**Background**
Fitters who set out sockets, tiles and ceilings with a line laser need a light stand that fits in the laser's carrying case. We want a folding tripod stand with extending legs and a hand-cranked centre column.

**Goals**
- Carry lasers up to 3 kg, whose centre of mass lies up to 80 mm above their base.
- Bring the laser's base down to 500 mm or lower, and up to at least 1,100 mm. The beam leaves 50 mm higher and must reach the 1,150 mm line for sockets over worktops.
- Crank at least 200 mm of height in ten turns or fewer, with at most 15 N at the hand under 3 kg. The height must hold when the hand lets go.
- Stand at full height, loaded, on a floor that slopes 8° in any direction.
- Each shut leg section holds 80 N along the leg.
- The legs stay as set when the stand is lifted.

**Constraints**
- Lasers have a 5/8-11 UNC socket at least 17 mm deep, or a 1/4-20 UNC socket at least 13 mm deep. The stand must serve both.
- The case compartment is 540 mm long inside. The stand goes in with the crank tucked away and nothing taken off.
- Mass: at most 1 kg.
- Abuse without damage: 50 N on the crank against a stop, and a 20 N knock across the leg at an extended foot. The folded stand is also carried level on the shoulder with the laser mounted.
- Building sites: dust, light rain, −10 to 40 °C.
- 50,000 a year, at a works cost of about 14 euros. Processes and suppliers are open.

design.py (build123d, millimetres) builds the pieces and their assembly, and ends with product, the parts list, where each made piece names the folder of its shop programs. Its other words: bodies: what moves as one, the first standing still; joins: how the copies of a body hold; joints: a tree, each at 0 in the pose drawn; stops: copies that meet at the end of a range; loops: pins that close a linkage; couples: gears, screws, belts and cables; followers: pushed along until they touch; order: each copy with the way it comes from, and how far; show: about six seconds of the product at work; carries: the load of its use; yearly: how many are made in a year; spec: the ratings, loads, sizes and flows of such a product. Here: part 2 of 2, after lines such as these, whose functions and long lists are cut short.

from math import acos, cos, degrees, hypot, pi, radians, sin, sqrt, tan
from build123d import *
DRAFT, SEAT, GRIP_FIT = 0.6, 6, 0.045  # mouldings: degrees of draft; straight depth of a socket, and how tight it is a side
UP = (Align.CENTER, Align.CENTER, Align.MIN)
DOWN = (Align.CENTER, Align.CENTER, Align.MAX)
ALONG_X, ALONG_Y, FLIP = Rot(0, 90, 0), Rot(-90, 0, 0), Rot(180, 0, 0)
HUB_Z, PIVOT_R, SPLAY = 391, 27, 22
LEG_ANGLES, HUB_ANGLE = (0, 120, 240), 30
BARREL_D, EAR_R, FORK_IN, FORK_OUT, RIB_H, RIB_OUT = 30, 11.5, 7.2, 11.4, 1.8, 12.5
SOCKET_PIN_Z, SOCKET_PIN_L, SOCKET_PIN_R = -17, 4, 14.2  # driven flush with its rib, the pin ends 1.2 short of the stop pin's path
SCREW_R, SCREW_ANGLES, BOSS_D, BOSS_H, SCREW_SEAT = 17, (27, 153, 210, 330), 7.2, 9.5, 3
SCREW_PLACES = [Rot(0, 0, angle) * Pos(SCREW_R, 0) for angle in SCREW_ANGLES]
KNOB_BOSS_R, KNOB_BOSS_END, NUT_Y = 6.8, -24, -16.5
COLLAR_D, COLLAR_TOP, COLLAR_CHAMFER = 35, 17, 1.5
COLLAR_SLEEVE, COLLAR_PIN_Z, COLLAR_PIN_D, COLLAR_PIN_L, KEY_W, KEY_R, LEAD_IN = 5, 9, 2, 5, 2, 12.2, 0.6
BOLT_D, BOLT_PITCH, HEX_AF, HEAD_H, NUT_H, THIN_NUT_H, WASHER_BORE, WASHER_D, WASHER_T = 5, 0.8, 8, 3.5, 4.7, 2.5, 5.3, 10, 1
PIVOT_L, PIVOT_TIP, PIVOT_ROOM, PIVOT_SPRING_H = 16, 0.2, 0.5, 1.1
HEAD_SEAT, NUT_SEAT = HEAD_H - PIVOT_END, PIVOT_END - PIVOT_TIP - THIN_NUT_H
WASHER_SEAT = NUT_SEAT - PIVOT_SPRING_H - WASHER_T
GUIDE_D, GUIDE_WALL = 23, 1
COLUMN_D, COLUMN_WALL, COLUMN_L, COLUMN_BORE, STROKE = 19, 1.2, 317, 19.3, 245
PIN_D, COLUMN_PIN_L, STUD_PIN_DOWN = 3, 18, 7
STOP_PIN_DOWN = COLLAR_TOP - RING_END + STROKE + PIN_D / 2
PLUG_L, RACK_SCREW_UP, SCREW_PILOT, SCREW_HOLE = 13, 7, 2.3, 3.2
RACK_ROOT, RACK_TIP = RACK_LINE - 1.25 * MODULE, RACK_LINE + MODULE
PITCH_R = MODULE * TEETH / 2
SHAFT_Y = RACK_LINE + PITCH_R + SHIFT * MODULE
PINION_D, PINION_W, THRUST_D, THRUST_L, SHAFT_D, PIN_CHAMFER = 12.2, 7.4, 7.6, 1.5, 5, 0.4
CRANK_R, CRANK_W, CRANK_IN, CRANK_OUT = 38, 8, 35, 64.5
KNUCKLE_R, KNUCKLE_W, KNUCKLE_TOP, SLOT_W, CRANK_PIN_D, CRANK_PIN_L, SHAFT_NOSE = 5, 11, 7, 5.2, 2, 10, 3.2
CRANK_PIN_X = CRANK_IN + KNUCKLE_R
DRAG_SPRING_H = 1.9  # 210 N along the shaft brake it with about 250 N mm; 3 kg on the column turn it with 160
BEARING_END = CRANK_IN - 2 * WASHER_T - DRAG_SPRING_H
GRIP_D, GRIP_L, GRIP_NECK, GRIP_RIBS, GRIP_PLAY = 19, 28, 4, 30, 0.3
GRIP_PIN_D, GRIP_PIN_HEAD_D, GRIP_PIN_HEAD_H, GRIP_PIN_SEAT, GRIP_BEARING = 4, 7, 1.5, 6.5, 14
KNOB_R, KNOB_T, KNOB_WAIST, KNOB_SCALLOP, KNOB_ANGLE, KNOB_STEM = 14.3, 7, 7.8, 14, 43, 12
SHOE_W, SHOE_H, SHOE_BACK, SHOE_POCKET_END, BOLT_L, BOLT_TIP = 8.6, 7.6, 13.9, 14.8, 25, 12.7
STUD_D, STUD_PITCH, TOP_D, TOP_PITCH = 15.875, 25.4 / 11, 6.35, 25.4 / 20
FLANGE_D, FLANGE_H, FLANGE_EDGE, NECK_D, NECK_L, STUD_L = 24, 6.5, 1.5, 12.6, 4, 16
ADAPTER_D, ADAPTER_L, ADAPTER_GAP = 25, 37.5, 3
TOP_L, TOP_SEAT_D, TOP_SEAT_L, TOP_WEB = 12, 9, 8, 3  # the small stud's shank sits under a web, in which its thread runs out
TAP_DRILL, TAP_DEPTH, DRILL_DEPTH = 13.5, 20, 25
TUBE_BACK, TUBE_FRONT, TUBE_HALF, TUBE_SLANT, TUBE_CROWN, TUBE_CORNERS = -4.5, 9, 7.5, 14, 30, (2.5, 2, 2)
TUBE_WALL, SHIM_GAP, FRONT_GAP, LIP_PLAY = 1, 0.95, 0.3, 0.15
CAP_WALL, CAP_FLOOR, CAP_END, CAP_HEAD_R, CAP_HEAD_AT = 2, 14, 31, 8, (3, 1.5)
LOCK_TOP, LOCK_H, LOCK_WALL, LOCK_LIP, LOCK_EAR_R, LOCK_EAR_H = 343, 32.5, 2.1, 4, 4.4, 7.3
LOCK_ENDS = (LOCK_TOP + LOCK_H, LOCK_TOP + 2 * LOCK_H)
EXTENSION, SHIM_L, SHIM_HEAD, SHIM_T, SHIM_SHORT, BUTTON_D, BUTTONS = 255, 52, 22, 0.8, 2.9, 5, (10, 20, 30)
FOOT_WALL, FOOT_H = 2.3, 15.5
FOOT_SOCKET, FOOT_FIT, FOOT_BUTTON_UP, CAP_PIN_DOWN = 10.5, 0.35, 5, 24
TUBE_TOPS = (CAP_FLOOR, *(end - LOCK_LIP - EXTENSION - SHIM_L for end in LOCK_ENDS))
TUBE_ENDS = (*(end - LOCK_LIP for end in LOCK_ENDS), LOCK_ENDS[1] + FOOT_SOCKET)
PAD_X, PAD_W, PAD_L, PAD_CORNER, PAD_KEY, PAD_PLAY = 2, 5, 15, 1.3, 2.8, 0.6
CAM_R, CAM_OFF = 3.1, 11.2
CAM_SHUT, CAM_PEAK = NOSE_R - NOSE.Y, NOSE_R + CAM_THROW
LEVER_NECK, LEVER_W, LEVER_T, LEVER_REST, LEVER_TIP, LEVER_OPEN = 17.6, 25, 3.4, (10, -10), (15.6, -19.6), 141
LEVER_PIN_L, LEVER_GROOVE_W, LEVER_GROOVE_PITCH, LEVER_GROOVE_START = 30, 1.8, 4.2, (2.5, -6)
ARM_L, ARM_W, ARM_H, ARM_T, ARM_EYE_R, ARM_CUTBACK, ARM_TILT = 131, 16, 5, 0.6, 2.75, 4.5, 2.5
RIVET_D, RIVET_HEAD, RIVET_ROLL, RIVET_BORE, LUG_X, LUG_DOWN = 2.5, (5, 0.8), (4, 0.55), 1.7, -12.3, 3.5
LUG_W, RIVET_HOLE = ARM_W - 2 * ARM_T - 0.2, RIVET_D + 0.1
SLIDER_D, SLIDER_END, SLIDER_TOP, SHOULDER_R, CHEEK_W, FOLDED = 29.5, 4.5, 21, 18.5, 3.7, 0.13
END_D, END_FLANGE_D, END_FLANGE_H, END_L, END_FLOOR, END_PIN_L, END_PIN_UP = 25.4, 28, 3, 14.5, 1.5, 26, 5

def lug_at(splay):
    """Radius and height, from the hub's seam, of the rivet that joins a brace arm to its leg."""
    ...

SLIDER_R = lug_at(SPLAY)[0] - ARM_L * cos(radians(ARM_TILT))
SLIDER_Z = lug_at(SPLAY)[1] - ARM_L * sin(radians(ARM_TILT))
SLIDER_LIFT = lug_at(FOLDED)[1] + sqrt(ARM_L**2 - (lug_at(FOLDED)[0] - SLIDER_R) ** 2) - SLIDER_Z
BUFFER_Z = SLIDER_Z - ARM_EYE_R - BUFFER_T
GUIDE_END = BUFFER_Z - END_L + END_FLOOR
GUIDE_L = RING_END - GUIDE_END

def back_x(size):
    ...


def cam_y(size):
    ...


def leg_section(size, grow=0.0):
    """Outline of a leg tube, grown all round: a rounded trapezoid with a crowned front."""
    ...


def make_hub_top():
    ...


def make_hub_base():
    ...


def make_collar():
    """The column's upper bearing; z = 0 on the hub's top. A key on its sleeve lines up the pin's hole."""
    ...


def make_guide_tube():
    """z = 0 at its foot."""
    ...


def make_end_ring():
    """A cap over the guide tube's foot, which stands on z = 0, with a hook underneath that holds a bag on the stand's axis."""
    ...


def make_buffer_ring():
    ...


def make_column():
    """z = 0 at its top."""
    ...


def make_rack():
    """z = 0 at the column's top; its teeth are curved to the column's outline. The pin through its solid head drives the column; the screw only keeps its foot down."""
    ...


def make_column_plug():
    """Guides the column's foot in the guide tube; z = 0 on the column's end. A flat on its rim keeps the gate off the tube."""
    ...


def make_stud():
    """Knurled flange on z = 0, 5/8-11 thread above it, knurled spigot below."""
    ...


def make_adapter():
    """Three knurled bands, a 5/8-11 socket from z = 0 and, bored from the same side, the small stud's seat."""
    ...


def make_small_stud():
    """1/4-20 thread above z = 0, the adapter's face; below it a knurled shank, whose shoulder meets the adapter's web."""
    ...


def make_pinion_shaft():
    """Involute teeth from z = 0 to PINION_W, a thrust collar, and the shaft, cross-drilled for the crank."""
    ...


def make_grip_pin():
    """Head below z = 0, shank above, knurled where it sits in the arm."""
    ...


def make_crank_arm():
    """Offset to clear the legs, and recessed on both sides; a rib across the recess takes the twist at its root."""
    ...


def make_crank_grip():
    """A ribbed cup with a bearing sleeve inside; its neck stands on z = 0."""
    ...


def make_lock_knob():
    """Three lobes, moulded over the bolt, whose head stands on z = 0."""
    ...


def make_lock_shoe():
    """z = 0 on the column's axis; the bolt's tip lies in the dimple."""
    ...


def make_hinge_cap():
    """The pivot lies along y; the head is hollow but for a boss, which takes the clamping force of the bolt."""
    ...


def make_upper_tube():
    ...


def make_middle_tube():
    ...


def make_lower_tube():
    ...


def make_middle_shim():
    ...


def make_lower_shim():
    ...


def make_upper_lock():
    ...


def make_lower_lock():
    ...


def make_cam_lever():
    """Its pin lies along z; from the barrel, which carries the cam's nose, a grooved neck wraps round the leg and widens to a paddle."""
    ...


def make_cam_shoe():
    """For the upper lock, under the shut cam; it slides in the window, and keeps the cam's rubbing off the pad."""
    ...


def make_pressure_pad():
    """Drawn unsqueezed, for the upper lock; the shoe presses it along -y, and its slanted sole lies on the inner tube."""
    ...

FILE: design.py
def make_foot():
    """z = 0 at its mouth; its sole lies flat on the floor, and a button in its socket catches in a hole of the tube."""
    floor = (leg_place(0) * Pos(0, 0, -LOCK_ENDS[1])).inverse()
    with BuildPart() as foot:
        extrude(leg_section(2, FOOT_WALL + 0.2), 20, dir=(0, 0, -1), taper=1)
        split(bisect_by=Plane(floor))
        split(bisect_by=Plane.XY.offset(-FOOT_H))
        extrude(leg_section(2, -FOOT_FIT), FOOT_SOCKET, dir=(0, 0, -1), mode=Mode.SUBTRACT)
        chamfer(foot.faces().sort_by(Axis.Z)[-1].inner_wires()[0].edges(), LEAD_IN)
        with Locations(Pos(back_x(2), 0, FOOT_BUTTON_UP - FOOT_SOCKET) * ALONG_X):
            Cone(BUTTON_D / 2, BUTTON_D / 2 - 0.5, TUBE_WALL + FOOT_FIT, align=UP)
    return foot.part


# ---------------------------------------------------------------- brace

def slider_moulding():
    """A collar with three shoulders, each over two cheeks; z = 0 on the rivets."""
    with BuildPart() as cheeks:
        with BuildSketch(Plane.XY.offset(SLIDER_END)), Locations((SLIDER_R, 0)), GridLocations(0, LUG_W - CHEEK_W, 1, 2):
            Rectangle(10, CHEEK_W)
        extrude(amount=-SLIDER_END - ARM_EYE_R - 1, taper=DRAFT)
        with BuildSketch(Plane.XZ), Locations((SLIDER_R, 0)):
            Circle(ARM_EYE_R)
            Polygon((-ARM_EYE_R, 0), (ARM_EYE_R, 0), (ARM_EYE_R + 0.1, SLIDER_END), (-ARM_EYE_R - 0.1, SLIDER_END), align=None)
        extrude(amount=LUG_W, both=True, mode=Mode.INTERSECT)
    with BuildPart() as lug:
        with BuildSketch(Plane.XY.offset(SLIDER_END)):
            Rectangle(SHOULDER_R, LUG_W, align=(Align.MIN, Align.CENTER))
        extrude(amount=SLIDER_TOP - SLIDER_END, taper=DRAFT)
        split(bisect_by=Plane((SHOULDER_R, 0, 2 * SLIDER_END), z_dir=(-cos(radians(40)), 0, -sin(radians(40)))))
        with BuildSketch(Plane.XY.offset(SLIDER_END)), Locations((SLIDER_R + 0.5, 0)):
            Rectangle(2.8, LUG_W - 2 * CHEEK_W - 1)
        extrude(amount=4, taper=2, mode=Mode.SUBTRACT)
        add(cheeks.part)
    with BuildPart() as slider:
        with BuildSketch(Plane.XY.offset(SLIDER_END)):
            Circle(SLIDER_D / 2)
        extrude(amount=SLIDER_TOP - SLIDER_END, taper=DRAFT)
        fillet(slider.edges().sort_by(Axis.Z)[-1], 1)
        with PolarLocations(0, 3):
            add(lug.part)
        with BuildSketch(Plane.XZ):
            bore = GUIDE_D / 2 + 0.15
            Polygon((0, -ARM_EYE_R), (bore + 0.3, -ARM_EYE_R), (bore, SLIDER_TOP - 3), (bore, SLIDER_TOP), (0, SLIDER_TOP), align=None)
        revolve(axis=Axis.Z, mode=Mode.SUBTRACT)
    return slider.part


def make_slider():
    with BuildPart() as slider:
        add(slider_moulding())
        with PolarLocations(SLIDER_R, 3):
            Cylinder(RIVET_HOLE / 2, ARM_W, rotation=(90, 0, 0), mode=Mode.SUBTRACT)
    return slider.part


def make_brace_arm():
    """A channel, web on top, between rivets at x = 0 and x = ARM_L; the eyes begin below the bends."""
    top = ARM_EYE_R + 2 * ARM_T
    with BuildPart() as arm:
        with BuildSketch(Plane.YZ.offset(ARM_CUTBACK)), Locations((0, top)):
            RectangleRounded(ARM_W, 10, 2 * ARM_T, align=(Align.CENTER, Align.MAX))
            with Locations((0, -ARM_T)):
                RectangleRounded(ARM_W - 2 * ARM_T, 10, ARM_T, align=(Align.CENTER, Align.MAX), mode=Mode.SUBTRACT)
        extrude(amount=ARM_L - 2 * ARM_CUTBACK)
        split(bisect_by=Plane.XY.offset(ARM_EYE_R))
        with BuildSketch(Plane.XZ.offset(ARM_W / 2 - ARM_T), Plane.XZ.offset(-ARM_W / 2)):
            add(arm_flange())
        extrude(amount=ARM_T)
    return arm.part


def arm_flange():
    """The flat part of an arm's flange, with its two eyes."""
    with BuildSketch() as flange:
        with Locations((0, ARM_EYE_R)):
            Rectangle(ARM_L, ARM_H - 2 * ARM_T, align=(Align.MIN, Align.MAX))
        with Locations((0, 0), (ARM_L, 0)):
            Circle(ARM_EYE_R)
            Circle(RIVET_HOLE / 2, mode=Mode.SUBTRACT)
    return flange.face()


# ---------------------------------------------------------------- bought parts

def dowel(d, length):
    with BuildPart() as pin:
        Cylinder(d / 2, length, align=UP)
        chamfer(pin.edges().filter_by(GeomType.CIRCLE), d / 15)
    return pin.part


def spring_pin(d, length, wall=0.1):
    """Drawn as fitted; free, it is 0.3 larger, which is its grip. wall is a share of d."""
    with BuildPart() as pin:
        add(dowel(d, length))
        Cylinder((0.5 - wall) * d, length, align=UP, mode=Mode.SUBTRACT)
        Box(d, 0.1 * d, length, align=(Align.MIN, Align.CENTER, Align.MIN), mode=Mode.SUBTRACT)
    return pin.part


def tapping_screw(d, length):
    with BuildPart() as screw:
        with BuildSketch(Plane.XZ):
            Polygon((0, -length), (0.1 * d, -length), (d / 2, 0.8 * d - length), (d / 2, 0), (0.95 * d, 0), (0.95 * d, 0.48 * d), (0.62 * d, 0.83 * d), (0, 0.83 * d), align=None)
        revolve(axis=Axis.Z)
    return screw.part


def hex_bolt(length):
    with BuildPart() as bolt:
        with BuildSketch():
            RegularPolygon(HEX_AF / 2, 6, major_radius=False)
        extrude(amount=HEAD_H)
        Cylinder(BOLT_D / 2, length, align=DOWN)
        chamfer(bolt.edges().sort_by(Axis.Z)[0], 0.6)
    return bolt.part


def hex_nut(high):
    with BuildPart() as nut:
        with BuildSketch():
            RegularPolygon(HEX_AF / 2, 6, major_radius=False)
            Circle(BOLT_D / 2, mode=Mode.SUBTRACT)
        extrude(amount=high)
    return nut.part


def washer(thick=WASHER_T):
    with BuildPart() as ring:
        Cylinder(WASHER_D / 2, thick, align=UP)
        Cylinder(WASHER_BORE / 2, thick, align=UP, mode=Mode.SUBTRACT)
    return ring.part


def make_brace_rivet():
    """Semi-tubular, as set: its head stands on z = 0, and the 2 mm of hollow tail that pass the arm are rolled over."""
    (head_d, head_h), (roll_d, roll_h) = RIVET_HEAD, RIVET_ROLL
    with BuildPart() as rivet:
        with BuildSketch(Plane.XZ):
            Ellipse(head_d / 2, head_h)
            Rectangle(head_d, head_d, align=Align.MIN, mode=Mode.INTERSECT)
        revolve(axis=Axis.Z)
        Cylinder(RIVET_D / 2, ARM_W, align=DOWN)
        with Locations((0, 0, -ARM_W)):
            Cylinder(roll_d / 2, roll_h, align=DOWN)
            Cylinder(RIVET_BORE / 2, RIVET_D, mode=Mode.SUBTRACT)
        fillet(rivet.edges().group_by(Axis.Z)[0], 0.4)
    return rivet.part


# ---------------------------------------------------------------- assembly

def leg_place(angle):
    return Rot(0, 0, angle) * Pos(PIVOT_R, 0, HUB_Z) * Rot(0, -SPLAY, 0)


def point(place, *at):
    return list((place * Pos(*at)).position)


def way(place, *direction):
    return list((place * Pos(*direction)).position - place.position)


HUB = Pos(0, 0, HUB_Z) * Rot(0, 0, HUB_ANGLE)
COLUMN = HUB * Pos(0, 0, COLLAR_TOP)
CRANK = HUB * Pos(0, SHAFT_Y, 0)
GRIP = CRANK * Pos(CRANK_OUT + GRIP_PLAY, 0, CRANK_R) * ALONG_X
KNOB_AXIS = HUB * Rot(90, 0, 0)
KNOB = KNOB_AXIS * Pos(0, 0, BOLT_TIP + BOLT_L) * Rot(0, 0, KNOB_ANGLE)
FOOT_OF_GUIDE = HUB * Pos(0, 0, GUIDE_END)
LEGS = [leg_place(angle) for angle in LEG_ANGLES]
PIVOTS = [leg * Rot(0, SPLAY, 0) * ALONG_Y for leg in LEGS]
LOCKS = [[leg * Pos(0, 0, -end) for leg in LEGS] for end in LOCK_ENDS]
CAMS = [lock * Pos(PAD_X, cam_y(size), LOCK_H / 2) for size in (0, 1) for lock in LOCKS[size]]
PADS = [cam * Pos(-PAD_X, -cam_y(0), 0) for cam in CAMS]
COLUMN_PINS = [COLUMN * Pos(0, 0, -down) * along * Pos(0, 0, -COLUMN_PIN_L / 2) for down, along in ((STUD_PIN_DOWN, ALONG_Y), (STOP_PIN_DOWN, ALONG_X))]
SOCKET_PINS = [*(leg * Pos(TUBE_BACK - CAP_WALL, 0, -CAP_PIN_DOWN) * ALONG_X for leg in LEGS), HUB * Pos(SOCKET_PIN_R, 0, SOCKET_PIN_Z) * ALONG_X * FLIP]
ARMS = [Rot(0, 0, angle) * Pos(SLIDER_R, 0, HUB_Z + SLIDER_Z) * Rot(0, -ARM_TILT, 0) for angle in LEG_ANGLES]

if __name__ == "__main__":
    def copies(piece, places):
        return [place * piece for place in places]

    def on_legs(piece, down):
        return copies(piece, [leg * Pos(0, 0, -down) for leg in LEGS])

    def on_pivots(piece, along):
        return copies(piece, [pivot * along for pivot in PIVOTS])

    assembly = Compound(children=[
        HUB * make_hub_top(),  # Hub top-1
        HUB * make_hub_base(),  # Hub base-1
        *copies(tapping_screw(2.9, 9.5), [HUB * place * Pos(0, 0, -SCREW_SEAT) * FLIP for place in SCREW_PLACES]),  # Hub screw
        HUB * Pos(0, 0, EAR_R) * make_collar(),  # Collar-1
        HUB * Pos(0, BARREL_D / 2 - COLLAR_PIN_L, COLLAR_PIN_Z) * ALONG_Y * spring_pin(COLLAR_PIN_D, COLLAR_PIN_L),  # Collar pin-1
        FOOT_OF_GUIDE * make_guide_tube(),  # Guide tube-1
        *copies(spring_pin(PIN_D, SOCKET_PIN_L), SOCKET_PINS),  # Socket pin
        FOOT_OF_GUIDE * make_end_ring(),  # End ring-1
        FOOT_OF_GUIDE * Pos(-END_PIN_L / 2, 0, END_PIN_UP) * ALONG_X * spring_pin(PIN_D, END_PIN_L),  # End pin-1
        Pos(0, 0, HUB_Z + BUFFER_Z) * make_buffer_ring(),  # Buffer ring-1
        COLUMN * make_column(),  # Column-1

        COLUMN * make_rack(),  # Rack-1
        COLUMN * Pos(0, 0, -COLUMN_L) * make_column_plug(),  # Column plug-1
        COLUMN * Pos(0, RACK_ROOT, RACK_SCREW_UP - COLUMN_L) * ALONG_Y * tapping_screw(2.9, 9.5),  # Rack screw-1
        *copies(spring_pin(PIN_D, COLUMN_PIN_L), COLUMN_PINS),  # Column pin
        COLUMN * make_stud(),  # Stud-1
        COLUMN * Pos(0, 0, FLANGE_H + ADAPTER_GAP) * make_adapter(),  # Adapter-1
        COLUMN * Pos(0, 0, FLANGE_H + ADAPTER_GAP + ADAPTER_L) * make_small_stud(),  # Small stud-1
        CRANK * Pos(-PINION_W / 2, 0, 0) * ALONG_X * make_pinion_shaft(),  # Pinion shaft-1
        CRANK * Pos(BEARING_END + WASHER_T, 0, 0) * ALONG_X * washer(DRAG_SPRING_H),  # Drag spring-1
        *copies(washer(), [CRANK * Pos(x, 0, 0) * ALONG_X for x in (CRANK_IN - WASHER_T, BEARING_END)]),  # Thrust washer

        CRANK * make_crank_arm(),  # Crank arm-1
        CRANK * Pos(CRANK_PIN_X, -CRANK_PIN_L / 2, 0) * ALONG_Y * spring_pin(CRANK_PIN_D, CRANK_PIN_L, 0.2),  # Crank pin-1
        GRIP * make_crank_grip(),  # Crank grip-1
        GRIP * Pos(0, 0, GRIP_BEARING + GRIP_PLAY) * FLIP * make_grip_pin(),  # Grip pin-1
        KNOB * make_lock_knob(),  # Lock knob-1
        KNOB * hex_bolt(BOLT_L),  # Knob bolt-1
        KNOB_AXIS * Pos(0, 0, -NUT_Y) * Rot(0, 0, 30) * hex_nut(NUT_H),  # Lock nut-1
        KNOB_AXIS * make_lock_shoe(),  # Lock shoe-1
        *on_pivots(hex_bolt(PIVOT_L), Pos(0, 0, HEAD_SEAT) * FLIP),  # Pivot pin
        *on_pivots(washer(), Pos(0, 0, WASHER_SEAT)),  # Friction washer
        *on_pivots(washer(PIVOT_SPRING_H), Pos(0, 0, NUT_SEAT - PIVOT_SPRING_H)),  # Pivot spring
        *on_pivots(hex_nut(THIN_NUT_H), Pos(0, 0, NUT_SEAT)),  # Pivot nut
        *on_legs(make_hinge_cap(), 0),  # Hinge cap
        *on_legs(make_upper_tube(), TUBE_ENDS[0]),  # Upper tube
        *on_legs(make_middle_tube(), TUBE_ENDS[1]),  # Middle tube
        *on_legs(make_lower_tube(), TUBE_ENDS[2]),  # Lower tube
        *on_legs(make_middle_shim(), TUBE_TOPS[1]),  # Middle shim
        *on_legs(make_lower_shim(), TUBE_TOPS[2]),  # Lower shim
        *on_legs(make_upper_lock(), LOCK_ENDS[0]),  # Upper lock
        *on_legs(make_lower_lock(), LOCK_ENDS[1]),  # Lower lock
        *on_legs(make_foot(), LOCK_ENDS[1]),  # Foot
        *copies(make_cam_lever(), CAMS),  # Cam lever
        *copies(spring_pin(PIN_D, LEVER_PIN_L), [cam * Pos(0, 0, -LEVER_PIN_L / 2) for cam in CAMS]),  # Lever pin
        *copies(make_cam_shoe(), PADS),  # Cam shoe
        *copies(make_pressure_pad(), PADS),  # Pressure pad
        Pos(0, 0, HUB_Z + SLIDER_Z) * make_slider(),  # Slider-1
        *copies(make_brace_arm(), ARMS),  # Brace arm
        *copies(make_brace_rivet(), [arm * Pos(x, -ARM_W / 2, 0) * ALONG_Y * FLIP for x in (0, ARM_L) for arm in ARMS]),  # Brace rivet
    ])

# ---------------------------------------------------------------- product

BLACK, NYLON, ACETAL, PROFILE = "black plastic", "PA6-GF30", "acetal (POM)", "aluminium 6063-T6"
MADE = {
    **dict.fromkeys(["Hub top", "Hub base", "Hinge cap", "Upper lock", "Lower lock", "Cam lever", "Slider", "Crank arm", "Lock knob", "Lock shoe", "Rack"], (NYLON, BLACK)),
    **dict.fromkeys(["Collar", "Column plug", "Cam shoe"], (ACETAL, BLACK)),
    **dict.fromkeys(["Middle shim", "Lower shim", "End ring"], (ACETAL, "white plastic")),
    **dict.fromkeys(["Foot", "Buffer ring"], ("rubber EPDM", "black rubber")),
    **dict.fromkeys(["Upper tube", "Middle tube", "Lower tube", "Guide tube", "Column"], (PROFILE, "aluminium")),
    **dict.fromkeys(["Stud", "Adapter"], ("aluminium 6061-T6", "aluminium")),
    "Pinion shaft": ("bolt steel 23MnB4", "zinc steel"),
    "Grip pin": ("cold-heading steel C10C", "zinc steel"),
    "Small stud": ("bolt steel 23MnB4", "zinc steel"),  # class 8.8
    "Brace arm": ("aluminium 5052-H32", "aluminium"),
    "Crank grip": ("PA6", BLACK),
    "Pressure pad": ("TPU", BLACK),  # 90 Shore A
}
BOUGHT = {
    "Hub screw": "TAPPING 2.9x9.5", "Rack screw": "TAPPING 2.9x9.5", "Knob bolt": "ISO4017 M5x25", "Lock nut": "ISO4032 M5",
    "Pivot pin": "ISO4017 M5x16", "Pivot nut": "ISO4035 M5", "Friction washer": "ISO7089 M5", "Thrust washer": "ISO7089 M5",
}
SPRING_STEEL = {
    "Lever pin": "spring pin 3 x 30, ISO 13337", "Socket pin": "spring pin 3 x 4, ISO 13337", "Column pin": "spring pin 3 x 18, ISO 13337",
    "End pin": "spring pin 3 x 26, ISO 13337", "Collar pin": "spring pin 2 x 5, ISO 13337", "Crank pin": "spring pin 2 x 10, ISO 8752",
    "Pivot spring": "disc springs 10 x 5.2 x 0.5, DIN 2093 A, two in series, 1.5 free, 330 N at 1.1 high",
    "Drag spring": "disc springs 10 x 5.2 x 0.4, DIN 2093 B, four in series, 2.8 free, 210 N at 1.9 high",
}
pieces = {name: {"folder": name.lower().replace(" ", "_"), "material": material, "finish": finish} for name, (material, finish) in MADE.items()}
pieces.update({name: {"bought": size} for name, size in BOUGHT.items()})
pieces.update({name: {"bought": size, "material": "spring steel", "finish": "blackened steel"} for name, size in SPRING_STEEL.items()})
# The rivet's tail is rolled only so far that the arm still turns
pieces["Brace rivet"] = {"bought": "semi-tubular rivet 2.5 x 18, DIN 6791", "material": "cold-heading steel C10C", "finish": "zinc steel", "set": True}
pieces["Upper lock"]["set"] = pieces["Lower lock"]["set"] = True

THREE, SIX, Z = (1, 2, 3), range(1, 7), [0, 0, 1]
RISE = radians(PITCH_R)  # mm a degree of the crank
ADAPTER_HOME = -360 * ADAPTER_GAP / STUD_PITCH  # it stands backed off; screwed home, it tightens on the flange
DEAD_CENTRE = degrees(ARM_L * (1 - cos(radians(ARM_TILT))) / -lug_at(SPLAY)[1])  # how much further a leg opens as its arm passes level
ARM_SWING = ARM_TILT + degrees(acos((lug_at(FOLDED)[0] - SLIDER_R) / ARM_L))
pieces["Stud"]["threads"] = [{"male": True, "d": STUD_D, "pitch": STUD_PITCH, "from": [0, 0, FLANGE_H + NECK_L], "to": [0, 0, FLANGE_H + STUD_L]}]
pieces["Adapter"]["threads"] = [{"male": False, "d": STUD_D, "pitch": STUD_PITCH, "from": [0, 0, 0], "to": [0, 0, TAP_DEPTH]}]
pieces["Small stud"]["threads"] = [{"male": True, "d": TOP_D, "pitch": TOP_PITCH, "from": [0, 0, 0], "to": [0, 0, TOP_L]}]

bodies = {
    "frame": ["Hub base-1"],
    "column": ["Column-1", "Rack-1", "Column plug-1", "Rack screw-1", "Column pin-1", "Column pin-2", "Stud-1"],
    "adapter": ["Adapter-1", "Small stud-1"],
    "crank": ["Pinion shaft-1", "Drag spring-1", "Thrust washer-1", "Thrust washer-2", "Crank pin-1"],
    "handle": ["Crank arm-1", "Grip pin-1"],
    "grip": ["Crank grip-1"],
    "knob": ["Lock knob-1", "Knob bolt-1"],
    "slider": ["Slider-1"],
}
joins = [
    ["Collar-1", "Hub top-1", "press"], ["Collar pin-1", "Hub top-1", "press"], ["Guide tube-1", "Hub base-1", "press"],
    ["Socket pin-4", "Hub base-1", "press"], ["Socket pin-4", "Guide tube-1", "press"], ["End pin-1", "End ring-1", "press"], ["End pin-1", "Guide tube-1", "press"],
    ["Stud-1", "Column-1", "press"], ["Column pin-1", "Stud-1", "press"], ["Column pin-1", "Rack-1", "press"], ["Column pin-2", "Column-1", "press"],
    ["Crank pin-1", "Pinion shaft-1", "press"], ["Grip pin-1", "Crank arm-1", "press"], ["Small stud-1", "Adapter-1", "press"],
    ["Lock knob-1", "Knob bolt-1", "overmould"],
]
joints = [
    {"name": "knob", "type": "screw", "on": "frame", "moves": "knob", "at": point(KNOB), "axis": way(KNOB, 0, 0, 1), "pitch": BOLT_PITCH,
     "range": [0, 360 * (NUT_H - NUT_Y - BOLT_TIP + 0.5) / BOLT_PITCH], "comes_out": True},
    {"name": "crank", "type": "hinge", "on": "frame", "moves": "crank", "at": point(CRANK), "axis": way(CRANK, -1, 0, 0),
     "range": [0, STROKE / RISE], "after": {"knob": 180}, "holds_by": ["Thrust washer-2", "Hub top-1"]},
    {"name": "column", "type": "slide", "on": "frame", "moves": "column", "at": point(COLUMN), "axis": Z, "range": [0, STROKE],
     "after": {"knob": 180}, "holds_by": ["Lock shoe-1", "Column-1"]},
    {"name": "handle", "type": "hinge", "on": "crank", "moves": "handle", "at": point(CRANK, CRANK_PIN_X, 0, 0), "axis": way(CRANK, 0, 1, 0),
     "range": [0, 180], "after": {"knob": 180, "crank": 270}, "holds_by": ["Thrust washer-1", "Crank arm-1"]},
    {"name": "grip", "type": "hinge", "on": "handle", "moves": "grip", "at": point(GRIP), "axis": way(GRIP, 0, 0, 1)},
    {"name": "adapter", "type": "screw", "on": "column", "moves": "adapter", "at": point(COLUMN), "axis": Z, "pitch": STUD_PITCH,
     "range": [ADAPTER_HOME, 360 * (STUD_L - ADAPTER_GAP) / STUD_PITCH], "comes_out": True},
    # Open, the arms take the legs' spread in tension, at their dead centre; the friction of the three pivots keeps the legs where they are put
    {"name": "fold", "type": "slide", "on": "frame", "moves": "slider", "at": [0, 0, HUB_Z + SLIDER_Z], "axis": Z, "range": [0, SLIDER_LIFT],
     "lifted": True, "holds_by": ["Friction washer-1", "Hinge cap-1"]},
]
stops = [
    {"joint": "column", "at": 0, "between": ["Stud-1", "Collar-1"]},
    {"joint": "column", "at": STROKE, "between": ["Column pin-2", "Hub base-1"]},
    *({"joint": "handle", "at": at, "between": ["Crank arm-1", "Thrust washer-1"]} for at in (0, 180)),
    {"joint": "adapter", "at": ADAPTER_HOME, "between": ["Adapter-1", "Stud-1"]},
    {"joint": "fold", "at": 0, "between": ["Slider-1", "Buffer ring-1"]},
    {"joint": "fold", "at": SLIDER_LIFT, "between": ["Upper lock-1", "End ring-1"]},
]
loops, followers, leg_groups = [], [], []

for n, leg, arm in zip(THREE, LEGS, ARMS):
    up, down, across, inward = way(leg, 0, 0, 1), way(leg, 0, 0, -1), way(leg, 0, 1, 0), way(leg, -1, 0, 0)
    bodies[f"leg {n}"] = [f"Upper tube-{n}", f"Hinge cap-{n}", f"Upper lock-{n}", f"Lever pin-{n}", f"Socket pin-{n}"]
    bodies[f"middle {n}"] = [f"Middle tube-{n}", f"Middle shim-{n}", f"Lower lock-{n}", f"Lever pin-{n + 3}"]
    bodies[f"lower {n}"] = [f"Lower tube-{n}", f"Lower shim-{n}", f"Foot-{n}"]
    bodies[f"arm {n}"] = [f"Brace arm-{n}", f"Brace rivet-{n}", f"Brace rivet-{n + 3}"]
    joins += [[f"Hinge cap-{n}", f"Upper tube-{n}", "press"], [f"Socket pin-{n}", f"Hinge cap-{n}", "press"], [f"Foot-{n}", f"Lower tube-{n}", "press"]]
    joints += [{"name": f"leg {n}", "type": "hinge", "on": "frame", "moves": f"leg {n}", "at": point(leg), "axis": across, "lifted": True,
                "range": [-DEAD_CENTRE, SPLAY - FOLDED], "holds_by": [f"Friction washer-{n}", f"Hinge cap-{n}"]},
               {"name": f"arm {n}", "type": "hinge", "on": "slider", "moves": f"arm {n}", "at": point(arm), "axis": across, "range": [0, ARM_SWING]}]
    loops.append({"between": [f"arm {n}", f"leg {n}"], "at": point(arm, ARM_L, 0, 0), "axis": across})
    locks = []
    for k, outer, inner, holder, butt in ((n, "Upper", "Middle", f"leg {n}", f"Lower lock-{n}"), (n + 3, "Middle", "Lower", f"middle {n}", f"Foot-{n}")):
        lock, slide, lever = f"{'Upper' if k == n else 'Lower'} lock-{n}", f"{inner.lower()} {n}", f"lever {k}"
        bodies[lever], bodies[f"pad {k}"] = [f"Cam lever-{k}"], [f"Cam shoe-{k}", f"Pressure pad-{k}"]
        joins += [[lock, f"{outer} tube-{n}", "stake"], [f"Lever pin-{k}", lock, "press"]]
        followers.append({"joint": f"pad {k}", "between": [f"Cam shoe-{k}", f"Cam lever-{k}"], "toward": 1})
        joints += [{"name": lever, "type": "hinge", "on": holder, "moves": lever, "at": point(CAMS[k - 1]), "axis": up, "range": [0, LEVER_OPEN],
                    "holds_by": [f"Cam shoe-{k}", f"Cam lever-{k}"]},
                   {"name": f"pad {k}", "type": "slide", "on": holder, "moves": f"pad {k}", "at": point(CAMS[k - 1], 0, -CAM_SHUT, 0), "axis": across,
                    "range": [CAM_SHUT - CAM_PEAK, CAM_SHUT - CAM_R]},
                   {"name": slide, "type": "slide", "on": holder, "moves": slide, "at": point(leg), "axis": down, "range": [0, EXTENSION],
                    "after": {lever: LEVER_OPEN}, "holds_by": [f"Pressure pad-{k}", f"{inner} tube-{n}"], "lifted": True}]
        stops += [{"joint": lever, "at": 0, "between": [f"Cam lever-{k}", lock]}, {"joint": slide, "at": 0, "between": [butt, lock]},
                  {"joint": slide, "at": EXTENSION, "between": [f"{inner} shim-{n}", lock]}]
        # The lever is pinned while it stands open, and shut afterwards
        locks.append([*({"put": [f"{piece}-{k}"], "from": across, "travel": 40} for piece in ("Pressure pad", "Cam shoe", "Cam lever")),
                      {"put": [f"Lever pin-{k}"], "from": up if k == n else down, "travel": 32}])
        leg_groups.append({"group": slide, "steps": [{"put": [f"{inner} tube-{n}"]}, {"put": [f"{inner} shim-{n}"], "from": inward, "travel": 15}]})
    leg_groups.append({"group": f"leg {n}", "steps": [
        {"put": [f"Upper tube-{n}"]}, {"put": [f"Upper lock-{n}"], "from": down, "travel": 35},
        {"put": [f"@middle {n}"], "from": up, "travel": 400}, *locks[0], {"put": [f"Lower lock-{n}"], "from": down, "travel": 35},
        {"put": [f"@lower {n}"], "from": up, "travel": 410}, {"put": [f"Foot-{n}"], "from": down, "travel": 15}, *locks[1],
        {"put": [f"Hinge cap-{n}"], "from": up, "travel": 20}, {"put": [f"Socket pin-{n}"], "from": inward, "travel": 6},
        {"put": [f"Pivot pin-{n}"], "from": way(leg, 0, -1, 0), "travel": 25},
        *({"put": [f"{piece}-{n}"], "from": across, "travel": 10} for piece in ("Friction washer", "Pivot spring", "Pivot nut"))]})

BELOW, SHAFTWAY, BACK, FRONT = [0, 0, -1], way(HUB, 1, 0, 0), way(HUB, 0, 1, 0), way(HUB, 0, -1, 0)
order = [
    *leg_groups,
    {"group": "column", "steps": [
        {"put": ["Column-1"]}, {"put": ["Stud-1"], "from": Z, "travel": 25}, {"put": ["Rack-1"], "from": BELOW, "travel": COLUMN_L},
        {"put": ["Column pin-1"], "from": BACK, "travel": 25}]},
    {"group": "handle", "steps": [
        {"put": ["Crank arm-1"]}, {"put": ["Crank grip-1"], "from": SHAFTWAY, "travel": 10}, {"put": ["Grip pin-1"], "from": SHAFTWAY, "travel": 40}]},
    {"group": "knob", "steps": [{"put": ["Knob bolt-1"]}, {"put": ["Lock knob-1"], "from": FRONT, "travel": 20}]},
    {"group": "adapter", "steps": [{"put": ["Adapter-1"]}, {"put": ["Small stud-1"], "from": BELOW, "travel": ADAPTER_L + TOP_L}]},
    {"group": "top", "steps": [{"put": ["Hub top-1"]}, {"put": ["Collar-1"], "from": Z, "travel": 10}, {"put": ["Collar pin-1"], "from": BACK, "travel": 30}]},
    {"put": ["Hub base-1"]},
    {"put": ["Pinion shaft-1"], "from": Z, "travel": 15},
    {"put": ["Lock nut-1", "Lock shoe-1"], "from": Z, "travel": 15},
    *[{"put": [f"@leg {n}"], "from": way(leg, 1, 0, 0), "travel": 25} for n, leg in zip(THREE, LEGS)],
    {"put": ["@top"], "from": Z, "travel": 20},
    {"put": [f"Hub screw-{n}" for n in (1, 2, 3, 4)], "from": BELOW, "travel": 25},
    {"put": ["@column"], "from": Z, "travel": COLUMN_L + 5},  # the greased rack turns the pinion as it goes in
    {"put": ["Column pin-2"], "from": SHAFTWAY, "travel": 25},
    {"put": ["Column plug-1"], "from": BELOW, "travel": 15},
    {"put": ["Rack screw-1"], "from": BACK, "travel": 10},
    {"put": ["Guide tube-1"], "from": BELOW, "travel": GUIDE_L},
    {"put": ["Socket pin-4"], "from": SHAFTWAY, "travel": 6},
    {"put": ["Slider-1"], "from": BELOW, "travel": 45},
    {"put": ["Buffer ring-1"], "from": BELOW, "travel": 25},
    {"put": ["End ring-1"], "from": BELOW, "travel": 15},
    {"put": ["End pin-1"], "from": SHAFTWAY, "travel": 30},
    {"put": [f"Brace arm-{n}" for n in THREE], "from": BELOW, "travel": 20},
    *[{"put": [f"Brace rivet-{n}", f"Brace rivet-{n + 3}"], "from": way(arm, 0, -1, 0), "travel": 20} for n, arm in zip(THREE, ARMS)],
    *[{"put": [copy], "from": SHAFTWAY, "travel": 15} for copy in ("Thrust washer-2", "Drag spring-1", "Thrust washer-1", "@handle")],
    {"put": ["Crank pin-1"], "from": BACK, "travel": 15},
    {"put": ["@knob"], "from": FRONT, "travel": 20},
    {"put": ["@adapter"], "from": Z, "travel": 20},
]

SLIDES, LEVERS = [f"{part} {n}" for part in ("middle", "lower") for n in THREE], [f"lever {k}" for k in SIX]
product = {
    "name": "Laser level tripod with cranked column",
    "yearly": 50000,
    "pieces": pieces,
    "bodies": bodies,
    "joins": joins,
    "joints": joints,
    "stops": stops,
    "loops": loops,
    "followers": followers,
    "couples": [{"follows": "column", "drive": "crank", "ratio": RISE, "between": ["Rack-1", "Pinion shaft-1"]}],
    "order": order,
    "spec": {
        "size": [None, None, 467], "grams": 825, "mates": [["Small stud-1", "1/4-20"], ["Stud-1", "5/8-11"]],
        "work": [{"drive": "crank", "by": "hand", "out": "column", "travel": STROKE, "newtons": 30}],
        "loads": [{"joint": "crank", "newtons": 50}],  # a hand that forces the crank against a stop
    },
    "carries": [{"on": ["Adapter-1"], "newtons": 30}],
    "show": [
        {"move": {"fold": SLIDER_LIFT}, "seconds": 0.8},
        {"move": {"fold": 0}, "seconds": 0.8},
        {"move": {"knob": 180, **dict.fromkeys(LEVERS, LEVER_OPEN)}, "seconds": 0.5},
        {"move": dict.fromkeys(SLIDES, 130), "seconds": 1.1},
        {"move": dict.fromkeys(LEVERS, 0), "seconds": 0.4},
        {"move": {"crank": 1800}, "seconds": 2.4, "steady": True},
        {"move": {"knob": 0}, "seconds": 0.4},
    ],
}
